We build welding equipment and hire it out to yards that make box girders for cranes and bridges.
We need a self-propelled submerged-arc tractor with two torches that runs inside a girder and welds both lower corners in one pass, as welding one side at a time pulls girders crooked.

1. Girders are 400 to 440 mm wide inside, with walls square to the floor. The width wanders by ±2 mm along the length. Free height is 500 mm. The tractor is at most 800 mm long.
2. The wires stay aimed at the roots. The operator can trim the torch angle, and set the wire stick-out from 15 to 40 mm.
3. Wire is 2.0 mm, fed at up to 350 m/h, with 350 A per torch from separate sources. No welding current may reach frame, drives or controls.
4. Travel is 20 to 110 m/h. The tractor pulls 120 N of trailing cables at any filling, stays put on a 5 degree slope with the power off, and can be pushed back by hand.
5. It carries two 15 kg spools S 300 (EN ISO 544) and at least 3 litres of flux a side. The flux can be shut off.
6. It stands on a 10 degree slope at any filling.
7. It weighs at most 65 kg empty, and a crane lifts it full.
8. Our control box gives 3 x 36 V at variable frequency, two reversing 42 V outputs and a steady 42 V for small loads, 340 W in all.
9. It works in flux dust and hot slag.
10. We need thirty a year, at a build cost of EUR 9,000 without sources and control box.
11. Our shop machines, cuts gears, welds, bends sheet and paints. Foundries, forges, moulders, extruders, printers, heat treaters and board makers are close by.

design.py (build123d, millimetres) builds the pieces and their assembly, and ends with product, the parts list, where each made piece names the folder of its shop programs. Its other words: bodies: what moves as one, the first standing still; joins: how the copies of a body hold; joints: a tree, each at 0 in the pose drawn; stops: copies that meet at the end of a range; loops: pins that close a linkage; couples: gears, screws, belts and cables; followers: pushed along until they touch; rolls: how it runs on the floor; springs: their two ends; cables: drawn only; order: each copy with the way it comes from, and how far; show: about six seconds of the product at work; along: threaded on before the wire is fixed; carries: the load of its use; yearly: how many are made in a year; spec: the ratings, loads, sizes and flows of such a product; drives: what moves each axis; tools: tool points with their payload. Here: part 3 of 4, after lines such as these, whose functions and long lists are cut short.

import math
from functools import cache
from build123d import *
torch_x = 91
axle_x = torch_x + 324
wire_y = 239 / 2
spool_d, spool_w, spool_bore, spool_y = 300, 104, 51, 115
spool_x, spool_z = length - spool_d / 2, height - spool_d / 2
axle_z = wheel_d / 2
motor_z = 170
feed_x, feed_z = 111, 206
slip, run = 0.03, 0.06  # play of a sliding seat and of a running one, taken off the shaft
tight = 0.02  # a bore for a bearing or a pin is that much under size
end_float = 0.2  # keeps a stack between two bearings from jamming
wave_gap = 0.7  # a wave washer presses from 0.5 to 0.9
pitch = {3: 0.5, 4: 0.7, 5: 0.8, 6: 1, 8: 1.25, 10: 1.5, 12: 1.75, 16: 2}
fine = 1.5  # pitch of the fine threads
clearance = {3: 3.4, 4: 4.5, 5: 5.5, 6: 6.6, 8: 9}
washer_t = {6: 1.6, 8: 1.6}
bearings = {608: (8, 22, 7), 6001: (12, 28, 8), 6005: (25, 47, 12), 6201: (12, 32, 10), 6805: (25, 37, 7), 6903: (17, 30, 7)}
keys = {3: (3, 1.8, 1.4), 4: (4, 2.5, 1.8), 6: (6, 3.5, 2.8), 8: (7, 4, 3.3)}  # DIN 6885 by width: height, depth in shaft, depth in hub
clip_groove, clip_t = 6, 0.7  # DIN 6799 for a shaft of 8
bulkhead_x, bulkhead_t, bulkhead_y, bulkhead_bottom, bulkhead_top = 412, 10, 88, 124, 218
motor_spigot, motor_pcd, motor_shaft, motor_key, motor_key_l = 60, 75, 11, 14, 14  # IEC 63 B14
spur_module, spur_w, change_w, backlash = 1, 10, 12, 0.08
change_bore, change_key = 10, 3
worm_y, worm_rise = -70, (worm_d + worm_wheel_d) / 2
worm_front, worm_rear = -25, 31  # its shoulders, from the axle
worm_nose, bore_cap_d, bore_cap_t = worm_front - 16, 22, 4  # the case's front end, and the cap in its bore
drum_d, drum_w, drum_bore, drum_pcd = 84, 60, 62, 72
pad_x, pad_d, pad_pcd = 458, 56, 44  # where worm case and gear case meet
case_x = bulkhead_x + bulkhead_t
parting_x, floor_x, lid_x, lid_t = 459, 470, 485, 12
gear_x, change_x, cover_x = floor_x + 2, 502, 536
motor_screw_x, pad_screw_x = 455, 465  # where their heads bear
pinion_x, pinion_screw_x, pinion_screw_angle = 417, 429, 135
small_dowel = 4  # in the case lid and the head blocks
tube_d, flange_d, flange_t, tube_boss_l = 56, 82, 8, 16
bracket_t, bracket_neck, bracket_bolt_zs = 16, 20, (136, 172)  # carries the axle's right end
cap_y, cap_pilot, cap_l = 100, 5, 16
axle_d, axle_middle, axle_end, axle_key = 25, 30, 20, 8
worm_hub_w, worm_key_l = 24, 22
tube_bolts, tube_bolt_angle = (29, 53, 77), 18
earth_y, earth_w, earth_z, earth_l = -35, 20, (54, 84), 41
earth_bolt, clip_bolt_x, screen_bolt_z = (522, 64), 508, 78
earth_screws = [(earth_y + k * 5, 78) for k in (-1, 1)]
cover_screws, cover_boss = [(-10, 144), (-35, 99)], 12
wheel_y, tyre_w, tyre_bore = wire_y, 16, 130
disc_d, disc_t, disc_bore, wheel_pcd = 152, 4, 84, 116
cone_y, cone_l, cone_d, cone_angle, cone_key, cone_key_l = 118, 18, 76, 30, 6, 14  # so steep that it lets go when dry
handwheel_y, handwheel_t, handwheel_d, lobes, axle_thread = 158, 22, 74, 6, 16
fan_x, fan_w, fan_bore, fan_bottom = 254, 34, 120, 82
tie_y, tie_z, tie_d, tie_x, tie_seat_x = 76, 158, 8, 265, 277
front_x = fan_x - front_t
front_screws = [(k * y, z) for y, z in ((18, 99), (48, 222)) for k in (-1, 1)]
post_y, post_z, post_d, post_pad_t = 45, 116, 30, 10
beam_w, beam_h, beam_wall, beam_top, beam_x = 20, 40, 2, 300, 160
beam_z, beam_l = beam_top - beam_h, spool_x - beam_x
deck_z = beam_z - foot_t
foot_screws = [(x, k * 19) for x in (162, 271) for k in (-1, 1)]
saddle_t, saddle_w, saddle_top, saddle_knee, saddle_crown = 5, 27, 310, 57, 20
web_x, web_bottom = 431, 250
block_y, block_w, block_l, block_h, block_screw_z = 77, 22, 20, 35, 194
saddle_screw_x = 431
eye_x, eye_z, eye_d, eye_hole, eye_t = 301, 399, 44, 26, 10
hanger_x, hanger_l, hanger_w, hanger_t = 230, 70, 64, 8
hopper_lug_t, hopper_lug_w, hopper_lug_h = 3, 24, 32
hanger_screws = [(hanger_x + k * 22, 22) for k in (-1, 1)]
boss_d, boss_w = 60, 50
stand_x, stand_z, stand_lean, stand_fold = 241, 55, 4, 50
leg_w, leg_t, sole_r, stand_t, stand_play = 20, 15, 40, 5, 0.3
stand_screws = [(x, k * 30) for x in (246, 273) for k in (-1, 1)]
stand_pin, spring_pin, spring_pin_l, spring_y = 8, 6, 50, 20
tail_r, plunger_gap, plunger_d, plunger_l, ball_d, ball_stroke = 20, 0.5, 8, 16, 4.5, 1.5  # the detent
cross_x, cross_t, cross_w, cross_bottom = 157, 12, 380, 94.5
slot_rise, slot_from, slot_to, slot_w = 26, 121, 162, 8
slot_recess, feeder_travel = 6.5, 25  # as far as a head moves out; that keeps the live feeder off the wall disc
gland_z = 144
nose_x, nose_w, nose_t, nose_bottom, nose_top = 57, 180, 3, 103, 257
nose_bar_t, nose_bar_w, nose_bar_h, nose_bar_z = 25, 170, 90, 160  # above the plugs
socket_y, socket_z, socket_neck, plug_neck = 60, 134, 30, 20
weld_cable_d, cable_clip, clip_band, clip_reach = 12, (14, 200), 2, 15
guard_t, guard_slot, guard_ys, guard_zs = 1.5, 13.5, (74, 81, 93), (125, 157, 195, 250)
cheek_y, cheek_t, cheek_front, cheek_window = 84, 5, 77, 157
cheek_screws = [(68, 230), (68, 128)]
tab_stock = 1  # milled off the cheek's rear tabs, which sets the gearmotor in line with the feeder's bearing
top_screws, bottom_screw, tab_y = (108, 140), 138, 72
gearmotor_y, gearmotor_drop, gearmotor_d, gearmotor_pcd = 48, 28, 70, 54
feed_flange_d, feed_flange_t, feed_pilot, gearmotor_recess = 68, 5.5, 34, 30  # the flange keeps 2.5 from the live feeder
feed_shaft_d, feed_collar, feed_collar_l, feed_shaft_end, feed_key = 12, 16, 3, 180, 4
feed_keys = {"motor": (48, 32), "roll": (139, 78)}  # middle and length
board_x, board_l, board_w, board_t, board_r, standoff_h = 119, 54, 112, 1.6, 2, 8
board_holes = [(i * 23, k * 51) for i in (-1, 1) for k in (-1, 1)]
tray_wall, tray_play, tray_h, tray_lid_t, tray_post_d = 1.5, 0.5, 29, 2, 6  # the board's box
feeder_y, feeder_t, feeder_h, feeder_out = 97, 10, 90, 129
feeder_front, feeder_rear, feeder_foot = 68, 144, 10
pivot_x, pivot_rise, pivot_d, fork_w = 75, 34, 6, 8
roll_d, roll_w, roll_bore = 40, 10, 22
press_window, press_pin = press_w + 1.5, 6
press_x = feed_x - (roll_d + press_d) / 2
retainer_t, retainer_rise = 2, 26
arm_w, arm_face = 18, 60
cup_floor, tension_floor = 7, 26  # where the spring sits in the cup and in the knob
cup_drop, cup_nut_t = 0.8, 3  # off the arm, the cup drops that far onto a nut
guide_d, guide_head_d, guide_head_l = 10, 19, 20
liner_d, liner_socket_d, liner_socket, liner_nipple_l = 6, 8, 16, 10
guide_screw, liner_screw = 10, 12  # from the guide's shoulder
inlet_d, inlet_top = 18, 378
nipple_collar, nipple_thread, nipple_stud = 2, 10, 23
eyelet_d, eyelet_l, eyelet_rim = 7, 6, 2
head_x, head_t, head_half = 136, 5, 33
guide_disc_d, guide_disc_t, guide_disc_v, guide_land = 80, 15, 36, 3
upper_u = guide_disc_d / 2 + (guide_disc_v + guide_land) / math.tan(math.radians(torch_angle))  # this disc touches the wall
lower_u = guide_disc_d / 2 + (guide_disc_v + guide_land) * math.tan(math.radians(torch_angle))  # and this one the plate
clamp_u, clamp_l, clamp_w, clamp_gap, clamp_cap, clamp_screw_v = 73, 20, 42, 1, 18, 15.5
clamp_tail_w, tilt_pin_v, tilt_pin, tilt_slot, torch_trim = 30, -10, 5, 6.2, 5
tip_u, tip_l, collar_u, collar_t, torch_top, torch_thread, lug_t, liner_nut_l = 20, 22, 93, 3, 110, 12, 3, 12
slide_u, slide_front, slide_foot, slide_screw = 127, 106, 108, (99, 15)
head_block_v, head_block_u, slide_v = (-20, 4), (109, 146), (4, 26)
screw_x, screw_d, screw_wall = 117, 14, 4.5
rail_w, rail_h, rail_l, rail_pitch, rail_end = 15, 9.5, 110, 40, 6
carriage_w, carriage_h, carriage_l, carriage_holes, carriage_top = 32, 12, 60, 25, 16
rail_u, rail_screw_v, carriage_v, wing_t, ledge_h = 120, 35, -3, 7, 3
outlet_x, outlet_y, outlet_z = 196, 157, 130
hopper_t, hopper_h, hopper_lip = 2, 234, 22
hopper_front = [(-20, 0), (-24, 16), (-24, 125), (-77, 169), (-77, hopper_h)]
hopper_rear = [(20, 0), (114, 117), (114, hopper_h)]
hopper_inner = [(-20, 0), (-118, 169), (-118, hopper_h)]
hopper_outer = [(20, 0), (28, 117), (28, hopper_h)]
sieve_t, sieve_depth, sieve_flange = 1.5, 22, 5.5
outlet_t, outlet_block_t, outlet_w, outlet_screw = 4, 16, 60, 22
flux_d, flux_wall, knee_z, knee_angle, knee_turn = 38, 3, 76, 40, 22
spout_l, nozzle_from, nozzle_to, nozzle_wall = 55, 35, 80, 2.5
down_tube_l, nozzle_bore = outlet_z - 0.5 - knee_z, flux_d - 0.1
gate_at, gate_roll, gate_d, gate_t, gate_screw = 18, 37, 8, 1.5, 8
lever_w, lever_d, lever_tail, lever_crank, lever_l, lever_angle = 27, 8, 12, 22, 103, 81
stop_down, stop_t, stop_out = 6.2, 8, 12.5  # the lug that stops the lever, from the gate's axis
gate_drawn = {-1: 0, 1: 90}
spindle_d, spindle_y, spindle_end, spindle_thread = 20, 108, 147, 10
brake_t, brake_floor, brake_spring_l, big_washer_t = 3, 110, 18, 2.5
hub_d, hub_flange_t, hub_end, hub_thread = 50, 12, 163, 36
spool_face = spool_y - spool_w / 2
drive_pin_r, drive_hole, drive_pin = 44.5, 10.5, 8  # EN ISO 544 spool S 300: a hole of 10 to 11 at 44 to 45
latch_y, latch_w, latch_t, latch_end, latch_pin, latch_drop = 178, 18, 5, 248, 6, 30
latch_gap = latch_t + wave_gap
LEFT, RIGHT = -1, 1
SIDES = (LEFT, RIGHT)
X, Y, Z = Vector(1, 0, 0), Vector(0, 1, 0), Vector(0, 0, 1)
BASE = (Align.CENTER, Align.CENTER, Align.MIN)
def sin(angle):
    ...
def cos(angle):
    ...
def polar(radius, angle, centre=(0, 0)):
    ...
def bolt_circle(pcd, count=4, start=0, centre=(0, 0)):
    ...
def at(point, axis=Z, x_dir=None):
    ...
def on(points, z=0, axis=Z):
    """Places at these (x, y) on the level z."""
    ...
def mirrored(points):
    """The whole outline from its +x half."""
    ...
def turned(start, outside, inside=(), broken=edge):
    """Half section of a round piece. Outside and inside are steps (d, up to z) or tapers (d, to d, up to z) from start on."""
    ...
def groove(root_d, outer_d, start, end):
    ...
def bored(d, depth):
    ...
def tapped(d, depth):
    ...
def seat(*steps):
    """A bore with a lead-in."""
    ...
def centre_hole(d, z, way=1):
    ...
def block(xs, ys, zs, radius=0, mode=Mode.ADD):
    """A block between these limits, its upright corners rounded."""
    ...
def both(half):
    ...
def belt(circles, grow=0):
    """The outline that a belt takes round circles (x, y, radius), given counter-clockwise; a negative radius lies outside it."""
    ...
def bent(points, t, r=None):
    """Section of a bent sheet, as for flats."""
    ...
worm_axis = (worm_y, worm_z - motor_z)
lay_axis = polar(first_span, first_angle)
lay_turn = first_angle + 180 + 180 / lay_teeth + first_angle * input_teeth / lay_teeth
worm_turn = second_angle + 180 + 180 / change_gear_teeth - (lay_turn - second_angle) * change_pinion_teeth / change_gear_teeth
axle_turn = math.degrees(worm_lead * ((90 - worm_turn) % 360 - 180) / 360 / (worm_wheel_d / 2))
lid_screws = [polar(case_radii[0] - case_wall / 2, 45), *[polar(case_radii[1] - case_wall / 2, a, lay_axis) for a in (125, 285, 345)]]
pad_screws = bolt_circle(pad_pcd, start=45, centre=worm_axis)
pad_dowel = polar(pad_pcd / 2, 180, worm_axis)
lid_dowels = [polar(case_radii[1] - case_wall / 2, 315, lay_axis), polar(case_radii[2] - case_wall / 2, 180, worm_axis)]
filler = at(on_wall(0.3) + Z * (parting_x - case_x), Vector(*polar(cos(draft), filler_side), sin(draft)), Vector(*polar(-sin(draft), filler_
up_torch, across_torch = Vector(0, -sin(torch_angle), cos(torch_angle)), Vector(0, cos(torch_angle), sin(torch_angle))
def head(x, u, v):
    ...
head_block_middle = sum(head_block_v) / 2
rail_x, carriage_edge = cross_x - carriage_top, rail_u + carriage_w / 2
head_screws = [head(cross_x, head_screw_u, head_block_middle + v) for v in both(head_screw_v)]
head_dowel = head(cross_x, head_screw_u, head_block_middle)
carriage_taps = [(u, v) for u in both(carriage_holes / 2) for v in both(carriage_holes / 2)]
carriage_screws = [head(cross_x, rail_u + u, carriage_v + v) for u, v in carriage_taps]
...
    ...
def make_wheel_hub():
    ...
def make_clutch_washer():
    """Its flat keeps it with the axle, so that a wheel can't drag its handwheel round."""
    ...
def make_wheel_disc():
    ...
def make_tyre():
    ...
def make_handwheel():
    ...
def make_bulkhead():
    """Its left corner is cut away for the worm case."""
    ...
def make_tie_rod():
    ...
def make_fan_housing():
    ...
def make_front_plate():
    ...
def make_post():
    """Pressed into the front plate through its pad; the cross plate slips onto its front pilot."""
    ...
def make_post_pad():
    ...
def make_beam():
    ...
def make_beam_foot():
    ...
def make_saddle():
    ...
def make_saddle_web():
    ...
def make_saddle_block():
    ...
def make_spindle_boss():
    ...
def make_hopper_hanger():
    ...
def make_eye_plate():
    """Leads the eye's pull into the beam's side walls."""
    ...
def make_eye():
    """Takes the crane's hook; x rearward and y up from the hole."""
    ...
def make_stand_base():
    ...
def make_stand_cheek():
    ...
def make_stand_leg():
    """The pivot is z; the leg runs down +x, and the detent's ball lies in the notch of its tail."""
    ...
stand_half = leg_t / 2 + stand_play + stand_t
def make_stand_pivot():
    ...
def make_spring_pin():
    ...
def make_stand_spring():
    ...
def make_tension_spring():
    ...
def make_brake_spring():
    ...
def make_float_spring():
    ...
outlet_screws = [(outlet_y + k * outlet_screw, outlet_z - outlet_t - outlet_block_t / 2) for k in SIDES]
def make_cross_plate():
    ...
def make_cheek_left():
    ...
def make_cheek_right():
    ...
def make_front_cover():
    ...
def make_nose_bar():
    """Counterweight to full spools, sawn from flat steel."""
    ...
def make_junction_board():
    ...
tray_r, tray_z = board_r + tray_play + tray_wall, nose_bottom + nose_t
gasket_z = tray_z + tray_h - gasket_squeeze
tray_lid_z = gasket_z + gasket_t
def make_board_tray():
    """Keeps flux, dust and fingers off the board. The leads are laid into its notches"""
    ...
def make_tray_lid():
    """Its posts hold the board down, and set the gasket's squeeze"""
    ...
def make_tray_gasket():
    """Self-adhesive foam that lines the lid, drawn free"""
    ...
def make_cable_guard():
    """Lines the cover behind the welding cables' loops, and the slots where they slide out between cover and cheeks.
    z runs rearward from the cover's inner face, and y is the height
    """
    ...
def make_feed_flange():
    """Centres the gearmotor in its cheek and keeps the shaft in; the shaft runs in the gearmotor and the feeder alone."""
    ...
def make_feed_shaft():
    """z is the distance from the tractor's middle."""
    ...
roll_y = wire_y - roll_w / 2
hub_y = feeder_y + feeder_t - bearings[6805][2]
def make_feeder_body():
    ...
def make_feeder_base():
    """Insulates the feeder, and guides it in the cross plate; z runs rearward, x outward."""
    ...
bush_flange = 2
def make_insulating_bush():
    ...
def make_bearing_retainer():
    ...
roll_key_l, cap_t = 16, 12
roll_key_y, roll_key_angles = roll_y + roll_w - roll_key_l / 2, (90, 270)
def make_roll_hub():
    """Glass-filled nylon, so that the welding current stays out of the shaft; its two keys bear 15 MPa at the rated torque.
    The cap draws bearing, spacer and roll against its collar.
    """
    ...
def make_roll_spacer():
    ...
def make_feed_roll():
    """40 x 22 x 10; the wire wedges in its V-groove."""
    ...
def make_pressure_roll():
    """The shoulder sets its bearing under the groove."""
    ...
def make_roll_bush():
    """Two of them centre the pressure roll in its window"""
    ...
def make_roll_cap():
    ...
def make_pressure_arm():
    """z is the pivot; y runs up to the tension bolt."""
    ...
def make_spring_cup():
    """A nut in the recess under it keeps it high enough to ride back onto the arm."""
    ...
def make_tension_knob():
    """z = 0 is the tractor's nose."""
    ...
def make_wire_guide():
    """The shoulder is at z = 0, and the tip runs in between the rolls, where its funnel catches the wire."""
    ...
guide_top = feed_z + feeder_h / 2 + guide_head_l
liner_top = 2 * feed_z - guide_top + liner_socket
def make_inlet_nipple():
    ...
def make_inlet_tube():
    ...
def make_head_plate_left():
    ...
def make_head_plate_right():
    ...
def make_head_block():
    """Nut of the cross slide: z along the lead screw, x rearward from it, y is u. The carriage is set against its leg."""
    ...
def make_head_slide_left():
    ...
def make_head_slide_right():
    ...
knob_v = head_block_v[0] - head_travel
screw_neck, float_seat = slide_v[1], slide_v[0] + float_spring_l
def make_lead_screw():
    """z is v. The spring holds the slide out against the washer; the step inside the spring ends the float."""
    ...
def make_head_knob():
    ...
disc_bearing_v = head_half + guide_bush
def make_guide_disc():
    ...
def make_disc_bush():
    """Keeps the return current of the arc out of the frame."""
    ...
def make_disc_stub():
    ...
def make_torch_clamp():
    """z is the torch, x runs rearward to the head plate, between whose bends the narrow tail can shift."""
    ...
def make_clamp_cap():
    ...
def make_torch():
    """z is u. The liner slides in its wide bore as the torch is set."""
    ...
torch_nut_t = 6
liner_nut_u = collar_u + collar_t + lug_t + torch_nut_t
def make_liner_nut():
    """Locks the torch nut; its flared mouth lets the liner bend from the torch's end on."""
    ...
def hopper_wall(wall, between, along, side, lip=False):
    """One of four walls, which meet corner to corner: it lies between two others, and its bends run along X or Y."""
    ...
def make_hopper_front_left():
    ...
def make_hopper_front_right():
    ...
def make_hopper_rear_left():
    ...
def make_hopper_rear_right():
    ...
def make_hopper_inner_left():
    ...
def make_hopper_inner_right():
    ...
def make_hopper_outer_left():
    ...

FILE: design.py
def make_hopper_outer_right():
    return hopper_wall(hopper_outer, (hopper_front, hopper_rear), X, RIGHT)


hopper_lug_y = outlet_y + hopper_inner[-1][0] - hopper_t


@cache
def make_hopper_lug():
    """Welded to the inner wall, and screwed from above onto the hanger; x runs outward, y up."""
    with BuildPart() as lug:
        extrude(bent([(-hopper_lug_w, 0), (0, 0), (0, hopper_lug_h)], hopper_lug_t), hanger_l / 2, both=True)
        with Locations([at((y - hopper_lug_y, hopper_lug_t, x - hanger_x), Y) for x, y in hanger_screws]):
            bored(clearance[6], hopper_lug_t)
    return lug.part


@cache
def make_sieve():
    """Hangs on the side walls and keeps slag out of the gate."""
    half, half_l = (hopper_outer[-1][0] - hopper_inner[-1][0]) / 2 - sieve_t, (hopper_rear[-1][0] - hopper_front[-1][0]) / 2 - 1
    line = mirrored([(half + sieve_flange, 0), (half, 0), (half, -sieve_depth)])[::-1]
    with BuildPart() as sieve:
        extrude(Plane.YZ * bent(line, sieve_t), half_l, both=True)
        with BuildSketch(Plane.XY.offset(-sieve_depth)):
            with GridLocations(8, 42, 21, 3):
                SlotOverall(36, 3, rotation=90)
        extrude(amount=sieve_t, mode=Mode.SUBTRACT)
    return sieve.part


@cache
def make_outlet_flange():
    with BuildPart() as flange:
        block(both(26), both(26), (0, outlet_t), 6)
        Hole(flux_d / 2 + 0.25)
    return flange.part


outlet_rear = 27


@cache
def make_outlet_block():
    front = cross_x + cross_t - outlet_x
    with BuildPart() as part:
        block((front, outlet_rear), both(outlet_w / 2), both(outlet_block_t / 2))
        fillet(part.edges().filter_by(Axis.Z).group_by(Axis.X)[-1], 14)
        with Locations((0, 0, outlet_block_t / 2)):
            seat((flux_d + 0.3, outlet_block_t))
        with Locations([at((front, y, 0), -X) for y in both(outlet_screw)]):
            tapped(6, 12)
        with Locations(at((outlet_rear, 0, 0), X)):
            bored(6, outlet_rear)
    return part.part


def mitred_tube(tube_l):
    """A flux tube from the knee up +z; the knee turns toward +x."""
    add(ring(flux_d - 2 * flux_wall, flux_d, tube_l + flux_d).moved(Pos(Z=-flux_d)))
    split(bisect_by=Plane((0, 0, 0), z_dir=(-sin(knee_angle / 2), 0, cos(knee_angle / 2))))


@cache
def make_down_tube():
    with BuildPart() as tube:
        mitred_tube(down_tube_l)
    return tube.part


def spout(side):
    with BuildPart() as tube:
        mitred_tube(spout_l)
        with Locations(at(Z * gate_at, Vector(-sin(gate_roll), cos(gate_roll), 0))):
            Hole(gate_d / 2)
        if side == LEFT:
            mirror(about=Plane.XZ, mode=Mode.REPLACE)
    return tube.part


def make_spout_left():
    return spout(LEFT)


def make_spout_right():
    return spout(RIGHT)


@cache
def make_gate_stop():
    """Stands on the spout; x runs along the gate's axis."""
    with BuildPart() as stop:
        with BuildSketch():
            with Locations((0, lever_d / 2)):
                Rectangle(lever_w + 5, stop_out - lever_d / 2, align=(Align.MIN, Align.MIN))
            Circle(flux_d / 2, mode=Mode.SUBTRACT)
        extrude(amount=stop_t / 2, both=True)
    return stop.part


@cache
def make_flux_nozzle():
    return ring(nozzle_bore, nozzle_bore + 2 * nozzle_wall, nozzle_to - nozzle_from)


gate_clip_w, gate_head_end = -flux_d / 2 - wave_gap, lever_w + 11


@cache
def make_gate_shaft():
    """The flat faces +x, down the spout."""
    bore = flux_d / 2 - flux_wall
    with BuildPart() as shaft:
        revolve(turned(gate_clip_w - 3, [(gate_d - 0.1, flux_d / 2), (14, gate_head_end)]), Axis.Z)
        groove(clip_groove, gate_d, gate_clip_w - clip_t - 0.05, gate_clip_w)
        block((0, gate_d), both(gate_d), both(bore), mode=Mode.SUBTRACT)
        with Locations([at((0, 0, z), X) for z in both(gate_screw)]):
            bored(3, gate_d)
        with Locations(at((0, 0, lever_w), X)):
            Hole(lever_d / 2 + 0.05)
        with Locations((0, 0, gate_head_end)):
            bored(5, gate_head_end - lever_w)
        centre_hole(3.2, gate_clip_w - 3, -1)
    return shaft.part


@cache
def make_gate_disc():
    with BuildPart() as disc:
        Cylinder(flux_d / 2 - flux_wall - 0.5, gate_t, align=BASE)
        with Locations([(x, 0) for x in both(gate_screw)]):
            Hole(clearance[3] / 2)
    return disc.part


lever_line = [(-lever_tail, 0), (lever_crank, 0), polar(lever_l, lever_angle, (lever_crank, 0))]
lever_bend_r = 12


@cache
def make_gate_lever():
    with BuildPart() as lever:
        with BuildLine():
            FilletPolyline(lever_line, radius=lever_bend_r)
        with BuildSketch(Plane.YZ.offset(-lever_tail)):
            Circle(lever_d / 2)
        sweep()
    return lever.part


# ================================================================ spool hubs
@cache
def make_spindle():
    with BuildPart() as spindle:
        revolve(turned(-spindle_end, [(spindle_thread, -spindle_y), (spindle_d, spindle_y), (spindle_thread, spindle_end)], broken=1), Axis.Z)
    return spindle.part


@cache
def make_brake_disc():
    return ring(spindle_d + 0.5, boss_d, brake_t)


hub_start = boss_w / 2 + brake_t


@cache
def make_spool_hub():
    """Acetal, as the wire on the spool is live; z is the distance from the tractor's middle."""
    with BuildPart() as hub:
        revolve(turned(hub_start, [(boss_d, spool_face), (hub_d, hub_end)], [(spindle_d + 0.2, brake_floor), (hub_thread - fine, hub_end - 17), (hub_thread, hub_end)]), Axis.Z)
        extrude(belt([(0, 0, 40), (drive_pin_r, 0, 10)]).moved(Pos(Z=spool_face)), -hub_flange_t)
        with Locations((0, 0, spool_face)):
            bored(spindle_d + 0.2, hub_flange_t)
            with Locations((drive_pin_r, 0)):
                bored(drive_pin - 2 * tight, hub_flange_t)
    return hub.part


plug_floor = latch_y - latch_w / 2 - 0.5 - hub_end


@cache
def make_hub_plug():
    floor, pin = plug_floor, latch_y - hub_end
    with BuildPart() as plug:
        revolve(turned(-14, [(hub_thread, 0), (hub_d, floor)]), Axis.Z)
        groove(hub_thread - 2.4, hub_thread, -3, 0)
        with BuildSketch(Plane.XY.offset(floor)) as lugs:
            Rectangle(18, 30)
            Rectangle(36, 16)
            fillet(lugs.vertices(), 3.2)
            Rectangle(latch_gap, 32, mode=Mode.SUBTRACT)
        extrude(amount=pin + 8 - floor)
        with Locations(at((0, 0, pin), X)):
            Hole((latch_pin - tight) / 2)
    return plug.part


@cache
def make_spool_latch():
    """Turned down across the spool's face, it keeps the spool on."""
    with BuildPart() as latch:
        with BuildSketch():
            SlotCenterPoint(((latch_end - latch_y - latch_w / 2) / 2, 0), (0, 0), latch_w)
            SlotCenterPoint((latch_drop / 2, 0), (0, 0), latch_pin + 0.3, mode=Mode.SUBTRACT)
        extrude(amount=latch_t)
    return latch.part


# ================================================================ placing; of a pair, copy 1 is the left one
def flip(v, side):
    v = Vector(v)
    return Vector(v.X, side * v.Y, v.Z)


def pair(points, axis, x_dir=None):
    """Places on the right (+Y) and their likes on the left, the left ones first."""
    points = points if isinstance(points, list) else [points]
    return [at(flip(p, side), flip(axis, side), x_dir and flip(x_dir, side)) for side in SIDES for p in points]


def on_motor(x, point=(0, 0), turn=0):
    """A place on a line along X, measured from the motor's axis."""
    return at((x, point[0], motor_z + point[1]), X, Vector(0, cos(turn), sin(turn)))


def on_axle(y):
    return (axle_x, y, axle_z)


def on_feed(y):
    return pair((feed_x, y, feed_z), Y, X)


def on_spindle(y):
    return pair((spool_x, y, spool_z), Y, Z)


def on_torch(u, x_dir=X):
    return pair(head(torch_x, u, 0), up_torch, x_dir)


def on_lead_screw(v):
    return pair(head(screw_x, slide_u, v), across_torch, X)


def on_discs(v):
    return [at(flip(head(torch_x, u, way * v), side), flip(across_torch * way, side), X) for side in SIDES for u, way in ((upper_u, 1), (lower_u, -1))]


def on_tension(x, way=-X):
    return pair((x, wire_y, feed_z + pivot_rise), way, Z)


def round_about(places, pcd, z, start=0):
    return [place * Pos(x, y, z) for place in places for x, y in bolt_circle(pcd, start=start)]


def keyed(places, shaft_d, key_w, middle, angle=0):
    way = Vector(cos(angle), sin(angle), 0)
    return [place * at(way * (shaft_d / 2 - keys[key_w][1]) + Z * middle, way, Z) for place in places]


def copies(piece, places):
    return [place * piece for place in places]


key_way = Vector(sin(axle_turn), 0, cos(axle_turn))
axle_place = at(on_axle(0), Y, key_way)
worm_place, lay_place = on_motor(axle_x, worm_axis, worm_turn), on_motor(lay_x, lay_axis, lay_turn)
cap_places = [at(on_axle(-cap_y), -Y, X), at(on_axle(cap_y), Y, X + Z)]
wheel_places = pair(on_axle(wheel_y), Y, X)
worm_bearings = [on_motor(axle_x + z, worm_axis) for z in (worm_front - bearings[6201][2], worm_rear)]
lay_bearings = [on_motor(x, lay_axis) for x in (lay_x, lid_x)]
filler_way = Plane(on_motor(case_x) * filler).z_dir
input_bearing = on_motor(floor_x - bearings[6903][2])
pinion_screw_way = Vector(0, *polar(1, pinion_screw_angle))
over_pinion = lambda radius: at(on_motor(pinion_screw_x).position + pinion_screw_way * radius, pinion_screw_way)
press_bearings = pair((press_x, wire_y - bearings[608][2] / 2, feed_z), Y)

guide_places = [at((torch_x, side * wire_y, feed_z + way * feeder_h / 2), Z * way, Y * side) for side in SIDES for way in (1, -1)]
feeder_bolts = lambda x: [(x, slot_from, feed_z + z) for z in both(slot_rise)]
clamp_places = [at(flip(head(torch_x, clamp_u, 0), side), flip(up_torch, side) * side, X) for side in SIDES]
head_places = {side: at(flip(head(head_x, 0, 0), side), X, flip(across_torch, side) * side) for side in SIDES}
hopper_places = {side: Pos(outlet_x, side * outlet_y, outlet_z) for side in SIDES}
spout_places = dict(zip(SIDES, pair(knee, down_spout, over_spout)))
gate_places = [place * Rot(Z=side * gate_drawn[side]) for side, place in zip(SIDES, pair(gate_middle, gate_axis, down_spout))]
stop_places = [at(flip(gate_middle + down_spout * (stop_down + stop_t / 2), side), flip(gate_across.cross(gate_axis), side) * side, flip(gate_axis, side)) for side in SIDES]
cheek_nut_places = [((cross_x + tab_stock - cheek_t, y, z), -X) for y, z in cheek_screws] + [((x, tab_y, nose_top - nose_t - cheek_t), -Z) for x in top_screws] + [((bottom_screw, tab_y, nose_bottom + nose_t + cheek_t), Z)]
on_clip_stud = lambda x: pair((x, cable_clip[0] + clip_reach, cable_clip[1]), X, -Y)
guard_x = nose_x + nose_t
spring_way = (stand_hooks[0] - stand_hooks[1]).normalized()
socket_lug_x, socket_lug_way = nose_x + 17, Vector(0, -cos(30), sin(30))
sense_way = socket_lug_way.rotate(Axis.X, sense_angle)
on_socket_stud = lambda rise, way: pair((socket_lug_x + rise, socket_y, socket_z), X, way)
board_z = nose_bottom + standoff_h
sieve_middle = (outlet_x + (hopper_front[-1][0] + hopper_rear[-1][0]) / 2, outlet_y + (hopper_inner[-1][0] + hopper_outer[-1][0]) / 2, outlet_z + hopper_h)
upright = lambda v: {side: at(flip(head(screw_x, slide_u, v), side), flip(across_torch, side) * -side, X) for side in SIDES}
slide_places, block_places = upright(sum(slide_v) / 2), upright(head_block_middle)
on_rail = lambda v: pair(head(rail_x, rail_u, v), across_torch, X)
cap_screw_places = round_about(cap_places, drum_pcd, flange_t)
tube_bolt_way = Vector(-cos(tube_bolt_angle), 0, sin(tube_bolt_angle))
brake_washers = (brake_floor, brake_floor + big_washer_t + brake_spring_l)

if __name__ == "__main__":
    assembly = Compound(children=[
        at(on_axle(worm_y), -Y, X) * make_worm_case(),  # Worm case-1
        at((axle_x - drum_d / 2 - 1, worm_y, axle_z), -X, Y) * make_grease_nipple(),  # Grease nipple-1
        on_motor(axle_x + worm_nose, worm_axis) * make_bore_cap(),  # Bore cap-1
        worm_place * make_worm(),  # Worm-1
        *copies(race(6201, False), worm_bearings),  # Worm bearing inner
        *copies(race(6201, True), worm_bearings),  # Worm bearing outer
        at(on_axle(tube_y), Y, X) * make_axle_tube(),  # Axle tube-1
        *copies(cap_screw(5, 16), round_about([at(on_axle(tube_y), Y, X)], drum_pcd, flange_t)),  # Tube screw
        axle_place * make_axle(),  # Axle-1
        *copies(key(axle_key, worm_key_l), keyed([axle_place], axle_d, axle_key, worm_y - 1)),  # Wheel key
        axle_place * Pos(Z=worm_y) * make_worm_wheel(),  # Worm wheel-1
        axle_place * Pos(Z=end_float - bearing_y) * make_axle_spacer(),  # Axle spacer-1
        *copies(make_axle_cap(), cap_places),  # Axle cap
        *copies(race(6005, False), pair(on_axle(bearing_y), Y)),  # Axle bearing inner
        *copies(race(6005, True), pair(on_axle(bearing_y), Y)),  # Axle bearing outer
        *copies(ring(axle_d, seal_d, seal_w), pair(on_axle(cap_y + cap_l - seal_w), Y)),  # Axle seal
        *copies(cap_screw(5, 16), [place for place in cap_screw_places if place.position.Y < 0 or place.position.Z < axle_z]),  # Cap screw
        at(on_axle(bracket_y), -Y, X) * make_axle_bracket(),  # Axle bracket-1
        *copies(cap_screw(5, 35), [at((axle_x + x, cap_y + flange_t, axle_z + z), Y) for x, z in bracket_screws]),  # Bracket screw
        *copies(cap_screw(8, 30), [at((case_x + bracket_neck, bracket_y, z), X) for z in bracket_bolt_zs]),  # Bracket bolt
        on_motor(case_x) * make_gear_case(),  # Gear case-1
        on_motor(pad_x - 7, pad_dowel) * dowel(5, 14),  # Case dowel-1
        *copies(cap_screw(5, 16), [on_motor(pad_screw_x, p) for p in pad_screws]),  # Case screw
        on_motor(case_x) * filler * washer(8),  # Filler washer-1
        on_motor(case_x) * filler * Pos(Z=washer_t[8]) * hex_screw(8, 10),  # Filler plug-1
        on_motor(bulkhead_x) * make_bulkhead(),  # Bulkhead-1
        on_motor(bulkhead_x) * make_travel_motor(),  # Travel motor-1
        on_motor(bulkhead_x) * make_travel_rotor(),  # Travel rotor-1
        *copies(cap_screw(5, 50), round_about([on_motor(motor_screw_x)], motor_pcd, 0)),  # Motor screw
        input_bearing * race(6903, False),  # Input bearing inner-1
        input_bearing * race(6903, True),  # Input bearing outer-1
        *copies(key(4, motor_key_l), keyed([on_motor(bulkhead_x)], motor_shaft, 4, motor_key)),  # Motor key
        on_motor(pinion_x) * make_input_pinion(),  # Input pinion-1
        over_pinion((motor_shaft - slip) / 2 + 4) * set_screw(4, 4),  # Pinion screw-1
        over_pinion(33) * set_screw(6, 8),  # Access plug-1
        lay_place * make_layshaft(),  # Layshaft-1
        *copies(race(6001, False), lay_bearings),  # Lay bearing inner
        *copies(race(6001, True), lay_bearings),  # Lay bearing outer
        *copies(key(4, short_key), keyed([lay_place], bearings[6001][0], 4, gear_x - lay_x + spur_w / 2)),  # Lay key
        on_motor(gear_x, lay_axis, lay_turn) * make_lay_gear(),  # Lay gear-1
        on_motor(gear_x + spur_w, lay_axis) * make_lay_spacer(),  # Lay spacer-1
        on_motor(lid_x) * make_case_lid(),  # Case lid-1
        *copies(dowel(small_dowel, 14), [on_motor(lid_x - 8, p) for p in lid_dowels]),  # Lid dowel
        *copies(cap_screw(4, 20), [on_motor(lid_x + lid_t, p) for p in lid_screws]),  # Lid screw
        *copies(key(change_key, short_key), keyed([on_motor(change_x, lay_axis, lay_turn), on_motor(change_x, worm_axis, worm_turn)], change_bore, change_key, change_w / 2)),  # Change key
        on_motor(change_x, lay_axis, lay_turn) * make_change_pinion(),  # Change pinion-1
        on_motor(change_x, worm_axis, worm_turn) * make_change_gear(),  # Change gear-1
        *copies(ring(4.3, 12, 1), [on_motor(change_x + change_w, p) for p in (lay_axis, worm_axis)]),  # Change washer
        *copies(cap_screw(4, 8), [on_motor(change_x + change_w + 1, p) for p in (lay_axis, worm_axis)]),  # Change screw
        on_motor(lid_x + lid_t) * make_gear_cover(),  # Gear cover-1
        *copies(cap_screw(5, 45), [at((cover_x, y, z), X) for y, z in cover_screws]),  # Gear cover screw
        at((lid_x + lid_t, earth_y, sum(earth_z) / 2), X, Y) * make_earth_block(),  # Earth block-1
        *copies(cap_screw(5, 20), [at((lid_x, y, z), -X) for y, z in earth_screws]),  # Earth block screw
        *copies(washer(8), [at((earth_bolt[0], earth_y - earth_w / 2, earth_bolt[1]), -Y), at((clip_bolt_x, earth_y, earth_z[0]), -Z)]),  # Earth washer
        *copies(hex_screw(8, 12), [at((earth_bolt[0], earth_y - earth_w / 2 - washer_t[8], earth_bolt[1]), -Y), at((clip_bolt_x, earth_y, earth_z[0] - washer_t[8]), -Z)]),  # Earth bolt
        *copies(hex_screw(6, 10), [at((lid_x + lid_t + earth_l, earth_y, screen_bolt_z), X, Y), at((lid_x + lid_t / 2, earth_y, earth_z[0]), -Z, Y)]),  # Clip bolt
        *copies(hex_screw(6, 10), [at(Vector(on_axle(y)) + tube_bolt_way * tube_d / 2, tube_bolt_way, Y) for y in tube_bolts]),  # Tube bolt

        *copies(key(cone_key, cone_key_l), keyed(pair(on_axle(cone_y), Y, key_way), axle_end, cone_key, cone_l / 2)),  # Cone key
        *copies(make_clutch_cone(), pair(on_axle(cone_y), Y, key_way)),  # Clutch cone
        *copies(make_wheel_hub(), wheel_places),  # Wheel hub
        *copies(make_tyre(), pair(on_axle(wheel_y + disc_t), Y)),  # Tyre
        *copies(make_wheel_disc(), pair([on_axle(wheel_y), on_axle(wheel_y + disc_t + tyre_w)], Y, X)),  # Wheel disc
        *copies(pan_screw(6, 30), round_about(wheel_places, wheel_pcd, 2 * disc_t + tyre_w)),  # Wheel screw
        *copies(nut(6), round_about(pair(on_axle(wheel_y), -Y, X), wheel_pcd, 0)),  # Wheel nut
        *copies(make_clutch_washer(), pair(on_axle(hub_end_y), Y, key_way)),  # Clutch washer
        *copies(make_handwheel(), pair(on_axle(handwheel_y), Y, X)),  # Handwheel

        *copies(make_tie_rod(), pair((tie_x, tie_y, tie_z), X)),  # Tie rod
        on_motor(fan_x) * make_fan_housing(),  # Fan housing-1
        *copies(washer(8), pair((tie_seat_x, tie_y, tie_z), -X)),  # Tie washer
        *copies(nut(8, locking=True), pair((tie_seat_x - washer_t[8], tie_y, tie_z), -X, Z)),  # Tie nut
        on_motor(front_x) * make_front_plate(),  # Front plate-1
        *copies(flat_screw(6, 30), [at((front_x, y, z), -X) for y, z in front_screws]),  # Front screw
        *copies(make_post_pad(), pair((front_x - post_pad_t, post_y, post_z), X)),  # Post pad
        *copies(make_post(), pair((cross_x + cross_t, post_y, post_z), X)),  # Post
        *copies(cap_screw(8, 90), pair((cross_x, post_y, post_z), -X)),  # Post screw
        *copies(make_saddle_block(), [at((case_x, side * block_y, bulkhead_top), X, Y) for side in SIDES]),  # Saddle block
        *copies(cap_screw(8, 30), pair((case_x + block_l, block_y, block_screw_z), X)),  # Block screw
        at((beam_x, 0, beam_z + beam_h / 2), X, Y) * make_beam(),  # Beam-1
        Pos(cross_x, 0, deck_z) * make_beam_foot(),  # Beam foot-1
        at((bulkhead_x, 0, bulkhead_top), X, Y) * make_saddle(),  # Saddle-1
        at((web_x, 0, bulkhead_top), X, Y) * make_saddle_web(),  # Saddle web-1
        at((spool_x, 0, spool_z), Y, Z) * make_spindle_boss(),  # Spindle boss-1
        Pos(hanger_x, 0, beam_top) * make_hopper_hanger(),  # Hopper hanger-1
        Pos(eye_x, 0, beam_top) * make_eye_plate(),  # Eye plate-1
        *copies(cap_screw(5, 20), on(foot_screws, beam_z)),  # Foot screw
        *copies(cap_screw(6, 16), pair((saddle_screw_x, block_y, bulkhead_top + saddle_t), Z)),  # Saddle screw
        at((eye_x, 0, eye_z), -Y, X) * make_eye(),  # Eye-1

        Pos(stand_x, 0, fan_bottom - stand_t) * make_stand_base(),  # Stand base-1
        Pos(plunger_nose) * make_stand_plunger(),  # Stand plunger-1
        Pos(plunger_nose + Z * ball_rise) * make_stand_ball(),  # Stand ball-1
        *copies(make_stand_cheek(), [at((stand_x, y, stand_z), -Y, X) for y in (stand_t - stand_half, stand_half)]),  # Stand cheek
        at(stand_pivot, -Y, leg_down) * make_stand_leg(),  # Stand leg-1
        at(stand_pivot, Y) * make_stand_pivot(),  # Stand pivot-1
        at(stand_pivot + Y * (stand_half + 0.1), Y, Z) * e_clip(),  # Stand clip-1
        at((stand_stop[0], -13, stand_stop[1]), Y) * dowel(spring_pin, 26),  # Stand stop-1
        *copies(make_spring_pin(), [at(hook, Y) for hook in stand_hooks]),  # Spring pin
        *copies(make_stand_spring(), pair(stand_hooks[1] + spring_way * spring_pin / 2 + Y * spring_y, spring_way)),  # Stand spring
        *copies(hex_screw(6, 16), on(stand_screws, fan_bottom - stand_t, -Z)),  # Stand screw

        at((cross_x, 0, feed_z), X, Y) * make_cross_plate(),  # Cross plate-1
        at((cross_x + cross_t, 0, gland_z), X) * make_cable_gland(),  # Cable gland-1
        at((feed_x, -cheek_y, feed_z), -Y, X) * make_cheek_left(),  # Cheek left-1
        at((feed_x, cheek_y, feed_z), -Y, X) * make_cheek_right(),  # Cheek right-1
        *copies(clinch_nut(), [at(flip(point, side), way) for side in SIDES for point, way in cheek_nut_places]),  # Cheek nut
        *copies(cap_screw(5, 20), pair([(cross_x + cross_t, y, z) for y, z in cheek_screws], X)),  # Cheek screw
        *copies(make_feed_gearmotor(), [at((feed_x, side * gearmotor_y, feed_z), -Y, X) for side in SIDES]),  # Feed gearmotor
        *copies(make_feed_armature(), pair((feed_x, gearmotor_y, feed_z - gearmotor_drop), X)),  # Feed armature
        *copies(make_feed_output(), on_feed(gearmotor_y)),  # Feed output
        *copies(make_feed_shaft(), on_feed(0)),  # Feed shaft
        *copies(key(feed_key, feed_keys["motor"][1]), keyed(on_feed(0), feed_shaft_d, feed_key, feed_keys["motor"][0])),  # Output key
        *copies(key(feed_key, feed_keys["roll"][1]), keyed(on_feed(0), feed_shaft_d, feed_key, feed_keys["roll"][0])),  # Sliding key
        *copies(make_feed_flange(), on_feed(cheek_y + cheek_t)),  # Feed flange
        *copies(flat_screw(5, 20), round_about(on_feed(cheek_y + cheek_t), gearmotor_pcd, feed_flange_t, 45)),  # Flange screw
        Pos(nose_x, 0, nose_bottom) * make_front_cover(),  # Front cover-1
        Pos(nose_x, 0, nose_bar_z) * make_nose_bar(),  # Nose bar-1
        *copies(pan_screw(5, 10), pair([(x, tab_y, nose_top) for x in top_screws], Z) + pair((bottom_screw, tab_y, nose_bottom), -Z)),  # Cover screw
        *copies(make_welding_socket(), [at((nose_x, y, socket_z), -X, -Y) for y in both(socket_y)]),  # Welding socket
        *copies(ring(socket_neck, 40, 10), pair((nose_x + nose_t, socket_y, socket_z), X)),  # Socket ring
        *copies(make_socket_lug(), on_socket_stud(0, socket_lug_way)),  # Socket lug
        *copies(make_sense_terminal(), on_socket_stud(lug_t, sense_way)),  # Sense terminal
        *copies(nut(10), on_socket_stud(lug_t + sense_t, socket_lug_way)),  # Socket nut
        *copies(make_terminal_boot(), on_socket_stud(0, socket_lug_way)),  # Terminal boot
        at((nose_x, 0, socket_z), -X, Z) * make_control_socket(),  # Control socket-1
        at((nose_x + nose_t, 0, socket_z), X) * ring(plug_neck, 27, 5),  # Control socket ring-1
        *copies(clinch_stud(15), on_clip_stud(nose_x)),  # Clip stud
        at((guard_x, 0, 0), X, Y) * make_cable_guard(),  # Cable guard-1
        *copies(make_cable_clip(), on_clip_stud(guard_x + guard_t)),  # Cable clip
        *copies(nut(5, locking=True), on_clip_stud(guard_x + guard_t + clip_band)),  # Clip nut
        *copies(ring(3, 4.2, standoff_h), on([(board_x + x, y) for x, y in board_holes], nose_bottom)),  # Standoff
        Pos(board_x, 0, tray_z) * make_board_tray(),  # Board tray-1
        Pos(board_x, 0, board_z) * make_junction_board(),  # Junction board-1
        Pos(board_x, 0, gasket_z) * make_tray_gasket(),  # Tray gasket-1
        Pos(board_x, 0, tray_lid_z) * make_tray_lid(),  # Tray lid-1
        *copies(pan_screw(3, 35), on([(board_x + x, y) for x, y in board_holes], tray_lid_z + tray_lid_t)),  # Board screw

        *copies(make_feeder_base(), pair((feeder_rear, feeder_y, feed_z), X, Y)),  # Feeder base
        *copies(make_feeder_body(), on_feed(feeder_y)),  # Feeder body
        *copies(hex_screw(6, 40), pair(feeder_bolts(cross_x + cross_t - slot_recess), X, Y)),  # Feeder bolt
        *copies(make_insulating_bush(), pair(feeder_bolts(feeder_rear - feeder_foot), -X)),  # Insulating bush
        *copies(ring(6.4, 18, washer_t[6]), pair(feeder_bolts(feeder_rear - feeder_foot - bush_flange), -X)),  # Feeder washer
        *copies(nut(6, locking=True), pair(feeder_bolts(feeder_rear - feeder_foot - bush_flange - washer_t[6]), -X, Y)),  # Feeder nut
        *copies(race(6805, False), on_feed(hub_y)),  # Hub bearing inner
        *copies(race(6805, True), on_feed(hub_y)),  # Hub bearing outer
        *copies(make_bearing_retainer(), on_feed(feeder_y + feeder_t)),  # Bearing retainer
        *copies(button_screw(4, 8), pair([(feed_x, feeder_y + feeder_t + retainer_t, feed_z + z) for z in both(retainer_rise)], Y)),  # Retainer screw
        *copies(make_roll_hub(), on_feed(hub_y)),  # Roll hub
        *copies(make_roll_spacer(), on_feed(feeder_y + feeder_t)),  # Roll spacer
        *copies(key(feed_key, roll_key_l), [place for hub in on_feed(0) for angle in roll_key_angles for place in keyed([hub], roll_bore, feed_key, roll_key_y, angle)]),  # Roll key
        *copies(make_feed_roll(), pair((feed_x, wire_y, feed_z), Y, Z)),  # Feed roll
        *copies(make_roll_cap(), on_feed(roll_y + roll_w)),  # Roll cap
        *copies(make_pressure_arm(), [at((pivot_x, side * wire_y, feed_z - pivot_rise), -Y, X) for side in SIDES]),  # Pressure arm
        *copies(dowel(pivot_d, 32), pair([(pivot_x, feeder_out - 32, feed_z + z) for z in both(pivot_rise)], Y)),  # Feeder pin
        *copies(make_pressure_roll(), pair((press_x, wire_y, feed_z), Y)),  # Pressure roll
        *copies(race(608, False), press_bearings),  # Roll bearing inner
        *copies(race(608, True), press_bearings),  # Roll bearing outer
        *copies(make_roll_bush(), [at((press_x, side * (wire_y + way * bearings[608][2] / 2), feed_z), Y * side * way) for side in SIDES for way in SIDES]),  # Roll bush
        *copies(dowel(press_pin, arm_w), pair((press_x, wire_y - arm_w / 2, feed_z), Y)),  # Roll pin
        *copies(make_tension_bolt(), on_tension(pivot_x)),  # Tension bolt
        *copies(nut(6, cup_nut_t), on_tension(arm_face - cup_drop)),  # Cup nut
        *copies(make_spring_cup(), on_tension(arm_face)),  # Spring cup
        *copies(make_tension_spring(), on_tension(arm_face - cup_floor)),  # Tension spring
        *copies(make_tension_knob(), on_tension(0, X)),  # Tension knob
        *copies(make_wire_guide(), guide_places),  # Wire guide
        *copies(make_liner_nipple(), pair((torch_x, wire_y, liner_top), -Z)),  # Liner nipple
        *copies(cap_screw(4, 6), [place * at(((guide_d - slip) / 2 + 6, 0, -guide_screw), X) for place in guide_places]),  # Guide screw
        *copies(cap_screw(4, 8), [place * at(((liner_socket_d - 0.1) / 2 + 8, 0, liner_screw), X) for place in guide_places]),  # Liner screw
        *copies(make_inlet_nipple(), pair((torch_x, wire_y, guide_top), Z)),  # Inlet nipple
        *copies(make_inlet_tube(), pair((torch_x, wire_y, guide_top + nipple_collar), Z)),  # Inlet tube
        *copies(make_inlet_eyelet(), pair((torch_x, wire_y, inlet_top - eyelet_rim), Z)),  # Inlet eyelet

        *copies(make_head_carriage(), on_rail(carriage_v)),  # Head carriage
        *copies(cap_screw(3, 16), pair([p + X * cross_t for p in carriage_screws], X)),  # Carriage screw
        *copies(make_head_rail(), on_rail(0)),  # Head rail
        slide_places[LEFT] * make_head_slide_left(),  # Head slide left-1
        slide_places[RIGHT] * make_head_slide_right(),  # Head slide right-1
        *copies(cap_screw(4, 12), pair([head(rail_x - wing_t, rail_u, v) for v in rail_vs[:2]], -X)),  # Rail screw
        *copies(make_head_block(), block_places.values()),  # Head block
        *copies(cap_screw(5, 20), pair([p + X * cross_t for p in head_screws], X)),  # Head block screw
        *copies(dowel(small_dowel, 16), pair(head_dowel - X * 8, X)),  # Head dowel
        *copies(make_lead_screw(), on_lead_screw(0)),  # Lead screw
        *copies(make_float_spring(), on_lead_screw(slide_v[0])),  # Float spring
        *copies(make_head_knob(), on_lead_screw(knob_v)),  # Head knob
        *copies(dowel(4, 36), pair(head(screw_x - 18, slide_u, knob_v - 11), X)),  # Knob pin
        *copies(washer(6), on_lead_screw(screw_neck)),  # Screw washer
        *copies(nut(6, locking=True), on_lead_screw(screw_neck + washer_t[6])),  # Screw nut
        head_places[LEFT] * make_head_plate_left(),  # Head plate left-1
        head_places[RIGHT] * make_head_plate_right(),  # Head plate right-1
        *copies(cap_screw(8, 16), pair(head(head_x - head_t, *slide_screw), -X)),  # Slide screw
        *copies(make_disc_stub(), on_discs(head_half)),  # Disc stub
        *copies(race(6001, False), on_discs(disc_bearing_v)),  # Disc bearing inner
        *copies(race(6001, True), on_discs(disc_bearing_v)),  # Disc bearing outer
        *copies(make_guide_disc(), on_discs(guide_disc_v)),  # Guide disc
        *copies(make_disc_bush(), on_discs(disc_bearing_v)),  # Disc bush
        *copies(ring(6.4, 18, washer_t[6]), on_discs(disc_bearing_v + bearings[6001][2])),  # Disc washer
        *copies(cap_screw(6, 10), on_discs(disc_bearing_v + bearings[6001][2] + washer_t[6])),  # Disc screw
        *copies(make_torch_clamp(), clamp_places),  # Torch clamp
        *copies(make_clamp_cap(), clamp_places),  # Clamp cap
        *copies(make_torch_sleeve(), on_torch(clamp_u, across_torch)),  # Torch sleeve
        *copies(hex_screw(6, 30), pair([head(torch_x - clamp_cap, clamp_u, v) for v in both(clamp_screw_v)], -X)),  # Clamp screw
        *copies(dowel(tilt_pin, 12), pair(head(head_x - head_t - 8, clamp_u, tilt_pin_v), X)),  # Tilt pin
        *copies(washer(6), pair(head(head_x, clamp_u, 0), X)),  # Tilt washer
        *copies(hex_screw(6, 20), pair(head(head_x + washer_t[6], clamp_u, 0), X)),  # Tilt bolt
        *copies(make_torch(), on_torch(0)),  # Torch
        *copies(make_contact_tip(), on_torch(tip_u)),  # Contact tip
        *copies(make_torch_lug(), on_torch(collar_u + collar_t, -X)),  # Torch lug
        *copies(nut(torch_thread, torch_nut_t), on_torch(collar_u + collar_t + lug_t, across_torch)),  # Torch nut
        *copies(make_liner_nut(), on_torch(liner_nut_u)),  # Liner nut

        hopper_places[LEFT] * make_hopper_front_left(),  # Hopper front left-1
        hopper_places[LEFT] * make_hopper_rear_left(),  # Hopper rear left-1
        hopper_places[LEFT] * make_hopper_inner_left(),  # Hopper inner left-1
        hopper_places[LEFT] * make_hopper_outer_left(),  # Hopper outer left-1
        hopper_places[RIGHT] * make_hopper_front_right(),  # Hopper front right-1
        hopper_places[RIGHT] * make_hopper_rear_right(),  # Hopper rear right-1
        hopper_places[RIGHT] * make_hopper_inner_right(),  # Hopper inner right-1
        hopper_places[RIGHT] * make_hopper_outer_right(),  # Hopper outer right-1
        *copies(make_outlet_flange(), pair((outlet_x, outlet_y, outlet_z - outlet_t), Z, X)),  # Outlet flange
        *copies(make_hopper_lug(), [at((hanger_x, side * hopper_lug_y, beam_top + hanger_t), X * side, Y * side) for side in SIDES]),  # Hopper lug
        *copies(cap_screw(6, 10), pair([(x, y, beam_top + hanger_t + hopper_lug_t) for x, y in hanger_screws], Z)),  # Hopper screw
        *copies(make_sieve(), pair(sieve_middle, Z, X)),  # Sieve
        *copies(make_outlet_block(), pair((outlet_x, outlet_y, outlet_screws[0][1]), Z, X)),  # Outlet block
        *copies(flat_screw(6, 20), pair([(cross_x, y, z) for y, z in outlet_screws], -X)),  # Outlet screw
        *copies(set_screw(6, 8), pair((outlet_x + flux_d / 2 + 8, outlet_y, outlet_screws[0][1]), X)),  # Tube set screw
        *copies(make_down_tube(), pair(knee, Z, forward)),  # Down tube
        spout_places[LEFT] * make_spout_left(),  # Spout left-1
        spout_places[RIGHT] * make_spout_right(),  # Spout right-1
        *copies(make_gate_stop(), stop_places),  # Gate stop
        *copies(make_gate_shaft(), gate_places),  # Gate shaft
        *copies(make_gate_disc(), [place * at((0, 0, 0), X, Z) for place in gate_places]),  # Gate disc

        *copies(pan_screw(3, 5), [place * at((gate_t, 0, z), X) for place in gate_places for z in both(gate_screw)]),  # Gate screw
        *copies(washer(8, 0.5), [place * Pos(Z=gate_clip_w + 0.1) for place in gate_places]),  # Gate washer
        *copies(e_clip(), [place * Pos(Z=gate_clip_w - clip_t) for place in gate_places]),  # Gate clip
        *copies(make_gate_lever(), [place * at((0, 0, lever_w), Z * -side, -X) for side, place in zip(SIDES, gate_places)]),  # Gate lever
        *copies(set_screw(5, 6), [place * Pos(Z=lever_w + lever_d / 2 + 6) for place in gate_places]),  # Lever screw
        *copies(make_flux_nozzle(), pair(knee + down_spout * nozzle_from, down_spout)),  # Flux nozzle
        *copies(make_hose_clamp(), pair(knee + down_spout * (nozzle_from + 2), down_spout, -over_spout)),  # Hose clamp

        at((spool_x, 0, spool_z), Y) * make_spindle(),  # Spindle-1
        Pos(spool_x, 0, spool_z + spindle_d / 2 + 20) * set_screw(8, 20),  # Spindle screw-1
        *copies(make_brake_disc(), on_spindle(boss_w / 2)),  # Brake disc
        *copies(make_spool_hub(), on_spindle(0)),  # Spool hub
        *copies(dowel(drive_pin, 30), pair((spool_x, spool_face - hub_flange_t, spool_z + drive_pin_r), Y)),  # Drive pin
        *copies(ring(10.5, 30, big_washer_t), pair([(spool_x, y, spool_z) for y in brake_washers], Y)),  # Brake washer
        *copies(make_brake_spring(), on_spindle(brake_floor + big_washer_t)),  # Brake spring
        *copies(nut(spindle_thread, locking=True), on_spindle(brake_washers[1] + big_washer_t)),  # Brake nut
        *copies(make_hub_plug(), pair((spool_x, hub_end, spool_z), Y, X)),  # Hub plug
        *copies(make_spool_latch(), pair((spool_x - latch_gap / 2, latch_y, spool_z), X, Y)),  # Spool latch
        *copies(make_latch_washer(), pair((spool_x - latch_gap / 2 + latch_t, latch_y, spool_z), X, Z)),  # Latch washer
        *copies(dowel(latch_pin, 36), pair((spool_x - 18, latch_y, spool_z), X)),  # Latch pin
        *copies(make_spool(), on_spindle(spool_y)),  # Spool
    ])


# ================================================================ the product
STEEL, SHEET, BRIGHT, C45, ALLOY = "mild steel S235", "steel DC01", "free-cutting steel 11SMnPb30", "steel C45", "alloy steel 42CrMo4"
ALU, CAST, BRASS, ACETAL, LAMINATE = "aluminium 6061-T6", "aluminium A356", "brass C360", "acetal (POM)", "phenolic laminate"
WHITE, ORANGE, ZINC, BLACK, BROWN = "#f2f2f0 paint", "#f08a1d paint", "zinc steel", "black plastic", "#8a3a28 plastic"
WORD = {LEFT: "left", RIGHT: "right"}

made = {
    (CAST, ORANGE): ["Worm case", "Gear case"],
    (ALU, ORANGE): ["Case lid", "Axle tube", "Axle cap"],
    (ALU, "aluminium"): ["Fan housing", "Saddle block", "Axle bracket", "Earth block"],
    (ALU, "#6a6c70 paint"): ["Handwheel", "Hub plug", "Spring cup"],
    (BRIGHT, "#6a6c70 paint"): ["Head knob"],
    (STEEL, WHITE): ["Bulkhead", "Front plate", "Beam", "Beam foot", "Saddle", "Saddle web", "Spindle boss", "Hopper hanger", "Eye plate", "Eye", "Nose bar", "Cross plate", "Cheek left", "Cheek right", "Stand base", "Stand cheek", "Stand leg", "Wheel disc", "Head plate left", "Head plate right", "Disc stub", "Outlet flange", "Hopper lug"],
    (STEEL, "#8a3a28 paint"): ["Post pad"],
    (SHEET, WHITE): ["Front cover", *[f"Hopper {wall} {word}" for word in WORD.values() for wall in ("front", "rear", "inner", "outer")]],
    ("structural steel S355", "#c9d23c paint"): ["Spool latch"],
    (STEEL, ZINC): ["Wheel hub", "Clutch washer", "Feeder body", "Pressure arm", "Bearing retainer", "Head block", "Head slide left", "Head slide right", "Torch clamp", "Clamp cap", "Outlet block", "Down tube", "Spout left", "Spout right", "Gate stop"],
    (BRIGHT, ZINC): ["Post", "Stand pivot", "Spring pin", "Lead screw", "Roll spacer", "Feed flange"],
    (BRIGHT, "steel"): ["Axle spacer", "Lay spacer", "Roll bush"],
    (C45, ZINC): ["Tie rod", "Spindle", "Inlet nipple", "Gate lever"],
    (ALLOY, ZINC): ["Gate shaft"],
    (C45, "steel"): ["Axle", "Layshaft", "Input pinion", "Lay gear", "Change pinion", "Change gear", "Clutch cone", "Feed shaft"],
    (ALLOY, "steel"): ["Worm", "Feed roll", "Pressure roll", "Guide disc"],
    ("stainless steel 304", "stainless steel"): ["Sieve", "Gate disc"],
    ("spring steel", "blackened steel"): ["Stand spring", "Tension spring", "Brake spring", "Float spring"],
    (BRASS, "brass"): ["Wire guide", "Torch", "Liner nut"],
    (ACETAL, BLACK): ["Tension knob", "Roll cap", "Spool hub"],
    (ACETAL, "#4a4a4c plastic"): ["Inlet tube"],
    ("PA6-GF30", BLACK): ["Roll hub"],
    (LAMINATE, BROWN): ["Brake disc", "Insulating bush", "Disc bush"],
    (LAMINATE, "#e8e6dc plastic"): ["Feeder base"],
    ("PA12", "#3c3c3e plastic"): ["Gear cover"],
    ("PA12", "white plastic"): ["Board tray", "Tray lid", "Cable guard"],
    ("foam", "black rubber"): ["Tray gasket"],
    ("rubber NR", "black rubber"): ["Tyre"],
    ("silicone", "#4a4a4c rubber"): ["Flux nozzle"],
    ("FR4", "green"): ["Junction board"],
}
standard = {
    "ISO4762 M3x16": ["Carriage screw"], "ISO4762 M4x6": ["Guide screw"], "ISO4762 M4x8": ["Change screw", "Liner screw"], "ISO4762 M4x12": ["Rail screw"], "ISO4762 M4x20": ["Lid screw"], "ISO4762 M5x16": ["Tube screw", "Cap screw", "Case screw"],
    "ISO4762 M5x20": ["Earth block screw", "Foot screw", "Cheek screw", "Head block screw"], "ISO4762 M5x35": ["Bracket screw"], "ISO4762 M5x45": ["Gear cover screw"], "ISO4762 M5x50": ["Motor screw"],
    "ISO4762 M6x10": ["Disc screw", "Hopper screw"], "ISO4762 M6x16": ["Saddle screw"], "ISO10642 M6x30": ["Front screw"],
    "ISO4762 M8x16": ["Slide screw"], "ISO4762 M8x30": ["Block screw", "Bracket bolt"], "ISO4762 M8x90": ["Post screw"],
    "ISO4017 M6x10": ["Clip bolt", "Tube bolt"], "ISO4017 M6x16": ["Stand screw"], "ISO4017 M6x30": ["Clamp screw"], "ISO4017 M6x40": ["Feeder bolt"],
    "ISO4017 M8x10": ["Filler plug"], "ISO4017 M8x12": ["Earth bolt"], "ISO4017 M6x20": ["Tilt bolt"], "ISO7380 M4x8": ["Retainer screw"], "ISO7045 M5x10": ["Cover screw"],
    "ISO7045 M3x5": ["Gate screw"], "ISO7045 M3x35": ["Board screw"], "ISO7045 M6x30": ["Wheel screw"], "ISO10642 M5x20": ["Flange screw"], "ISO10642 M6x20": ["Outlet screw"],
    "ISO4026 M4x4": ["Pinion screw"], "ISO4026 M5x6": ["Lever screw"], "ISO4026 M6x8": ["Tube set screw", "Access plug"], "ISO4026 M8x20": ["Spindle screw"],
    "ISO4032 M6": ["Wheel nut"], "ISO4035 M6": ["Cup nut"], "CLINCH M5": ["Cheek nut"], "STUD M5x15": ["Clip stud"], "ISO4032 M10": ["Socket nut"], "ISO4035 M12x1.5": ["Torch nut"],
    "ISO7040 M5": ["Clip nut"], "ISO7040 M6": ["Screw nut", "Feeder nut"], "ISO7040 M8": ["Tie nut"], "ISO7040 M10": ["Brake nut"], "ISO7089 M6": ["Screw washer", "Tilt washer"], "ISO7089 M8": ["Filler washer", "Earth washer", "Tie washer"],
    "DIN137 M8": ["Gate washer"], "DIN6799 6": ["Stand clip", "Gate clip"], "STANDOFF M3x8": ["Standoff"], "GLAND M16": ["Cable gland"],
    "ISO2338 5x12": ["Tilt pin"], "ISO2338 4x14": ["Lid dowel"], "ISO2338 4x16": ["Head dowel"], "ISO2338 4x36": ["Knob pin"], "ISO2338 5x14": ["Case dowel"], "ISO2338 6x26": ["Stand stop"], "ISO2338 6x32": ["Feeder pin"],
    "ISO2338 6x36": ["Latch pin"], "ISO2338 6x18": ["Roll pin"],
}
bearing_at = {"Worm": 6201, "Axle": 6005, "Input": 6903, "Lay": 6001, "Disc": 6001, "Hub": 6805, "Roll": 608}


def thread(male, d, start, end, thread_pitch=None, where=(0, 0)):
    return {"male": male, "d": d, "pitch": thread_pitch or pitch[d], "from": [*where, start], "to": [*where, end]}


def thread_along_x(d, start, end, where):
    return thread(False, d, start, end) | {"from": [start, *where], "to": [end, *where]}


def unit(name, material, finish, grams=None, threads=None):
    return {"bought": name, "material": material, "finish": finish} | ({"grams": grams} if grams else {}) | ({"threads": threads} if threads else {})


TRAVEL_MOTOR = "three-phase motor IEC 63 B14, 3 x 36 V 180 W 1400 rpm, with a sensor bearing"
FEED_MOTOR = "DC motor 42 V 80 W with worm gearbox 60:1, hollow shaft 12 and 5 V encoder"
WELDING_SOCKET, CONTROL_SOCKET = "welding cable panel socket 50-70, 500 A, keyed", "circular panel socket M23 with flats and potted leads, 16 poles of 8 A and 3 of 10 A"
BALL_GUIDE = "miniature linear ball guide, size 15, stainless, sealed long carriage (9 kN, 63 N m static) on a rail of 110, tapped M4"
PLUNGER = "spring plunger M8 with ball, 36 to 60 N"
pieces = {name: {"folder": name.lower().replace(" ", "_"), "material": material, "finish": finish} for (material, finish), names in made.items() for name in names}
pieces |= {name: {"bought": size} for size, names in standard.items() for name in names}
pieces |= {f"{place} bearing {which}": {"bought": f"BEARING {number}"} for place, number in bearing_at.items() for which in ("inner", "outer")}
pieces |= {
    "Travel motor": unit(TRAVEL_MOTOR, "aluminium", "#5a58d8 paint", 3300, [thread(False, 5, 0, -10, where=p) for p in bolt_circle(motor_pcd)]),
    "Travel rotor": unit(TRAVEL_MOTOR, "steel", "steel", 1300),
    "Worm wheel": unit("throated worm wheel, module 1.5, 38 teeth, for a right-hand single-start worm of 20, CuSn12, bore 25 with keyway", "bronze", "bronze"),
    "Grease nipple": unit("grease nipple DIN 71412 A M6", "steel", ZINC, threads=[thread(True, 6, -1, -6.5)]),
    "Bore cap": unit("gearbox sealing cap VK 22x4, NBR on a steel cup", "rubber NBR", "black rubber"),
    "Stand plunger": unit(PLUNGER, "steel", "blackened steel", threads=[thread(True, plunger_d, 0, plunger_l)]),
    "Stand ball": unit(PLUNGER, "steel", "steel"),
    "Feed gearmotor": unit(FEED_MOTOR, "aluminium", "#3c3c3e paint", 1150, [thread(False, 5, k * gearmotor_half, k * (gearmotor_half - 11), where=p) for k in SIDES for p in bolt_circle(gearmotor_pcd, start=45)]),
    "Feed armature": unit(FEED_MOTOR, "steel", "copper", 520),
    "Feed output": unit(FEED_MOTOR, "bronze", "bronze", 230),
    "Spool": unit("wire spool S 300, empty", "PS", "#3a3a3c plastic", 800),
    "Welding socket": unit(WELDING_SOCKET, "brass", "#4a4a4c plastic", 130, [thread(True, 10, -17, -30), thread(True, socket_neck, 0, -13, fine)]),
    "Socket ring": unit("lock ring M30x1.5, insulating", "PA6", "#4a4a4c plastic", threads=[thread(False, socket_neck, 0, 10, fine)]),
    "Control socket": unit(CONTROL_SOCKET, "aluminium", BLACK, 35, [thread(True, plug_neck, 0, -18, fine)]),
    "Control socket ring": unit("lock ring M20x1.5", "brass", "nickel", threads=[thread(False, plug_neck, 0, 5, fine)]),
    "Cable clip": unit("rubber-lined P-clip DIN 3016, 12 x 12", "steel", ZINC),
    "Socket lug": unit("cable lug 50 mm2 M10", "copper", "copper"),
    "Sense terminal": unit("ring terminal M10 with an in-line resistor of 10 kOhm, 2 W", "copper", "red plastic", 4),
    "Terminal boot": unit("terminal boot for a 50 mm2 lug on M10", "silicone", "black rubber"),
    "Torch sleeve": unit("slit insulating clamp sleeve with collar 16 x 20 x 22, mica laminate for 500 deg C", "mica", "#c8bfa8 plastic", 6),
    "Liner nipple": unit("end nipple of a jacketed steel-spiral liner 3 x 6", "brass", "brass"),
    "Inlet eyelet": unit("flanged wire eyelet 4 x 7 x 8, alumina", "ceramic", "#4a4a4c plastic", 1),
    "Head carriage": unit(BALL_GUIDE, "stainless steel", "stainless steel", 90, [thread_along_x(3, carriage_top, carriage_top - 5.5, p) for p in carriage_taps]),
    "Head rail": unit(BALL_GUIDE, "stainless steel", "stainless steel", 105, [thread_along_x(4, 0, rail_h, (0, v)) for v in rail_vs]),
    "Latch washer": unit("curved spring washer (light wave washer) 6.4 x 12 x 0.3, 35 N at 0.7", "spring steel", "steel") | {"flexible": True},
    "Feeder washer": unit("large washer ISO 7093 M6", "steel", ZINC),
    "Torch lug": unit("angled cable lug 50 mm2 M12", "copper", "copper"),
    "Contact tip": unit("contact tip M8 for 2.0 wire", "copper", "copper", threads=[thread(True, 8, tip_l, tip_l + 9)]),
    "Tension bolt": unit("eye bolt DIN 444 LB M6x70, 8.8", "steel", ZINC, threads=[thread(True, 6, 12, tension_l)]),
    "Drive pin": unit("grooved pin ISO 8740 8x30", "steel", ZINC),
    "Hose clamp": unit("worm-drive hose clamp 32-50", "stainless steel", "stainless steel"),
    "Axle seal": unit("shaft seal 25x42x7 NBR", "rubber NBR", "black rubber"),
    "Change washer": unit("large washer ISO 7093 M4", "steel", ZINC),
    "Disc washer": unit("large washer ISO 7093 M6", "steel", ZINC),
    "Brake washer": unit("large washer ISO 7093 M10", "steel", ZINC),
}
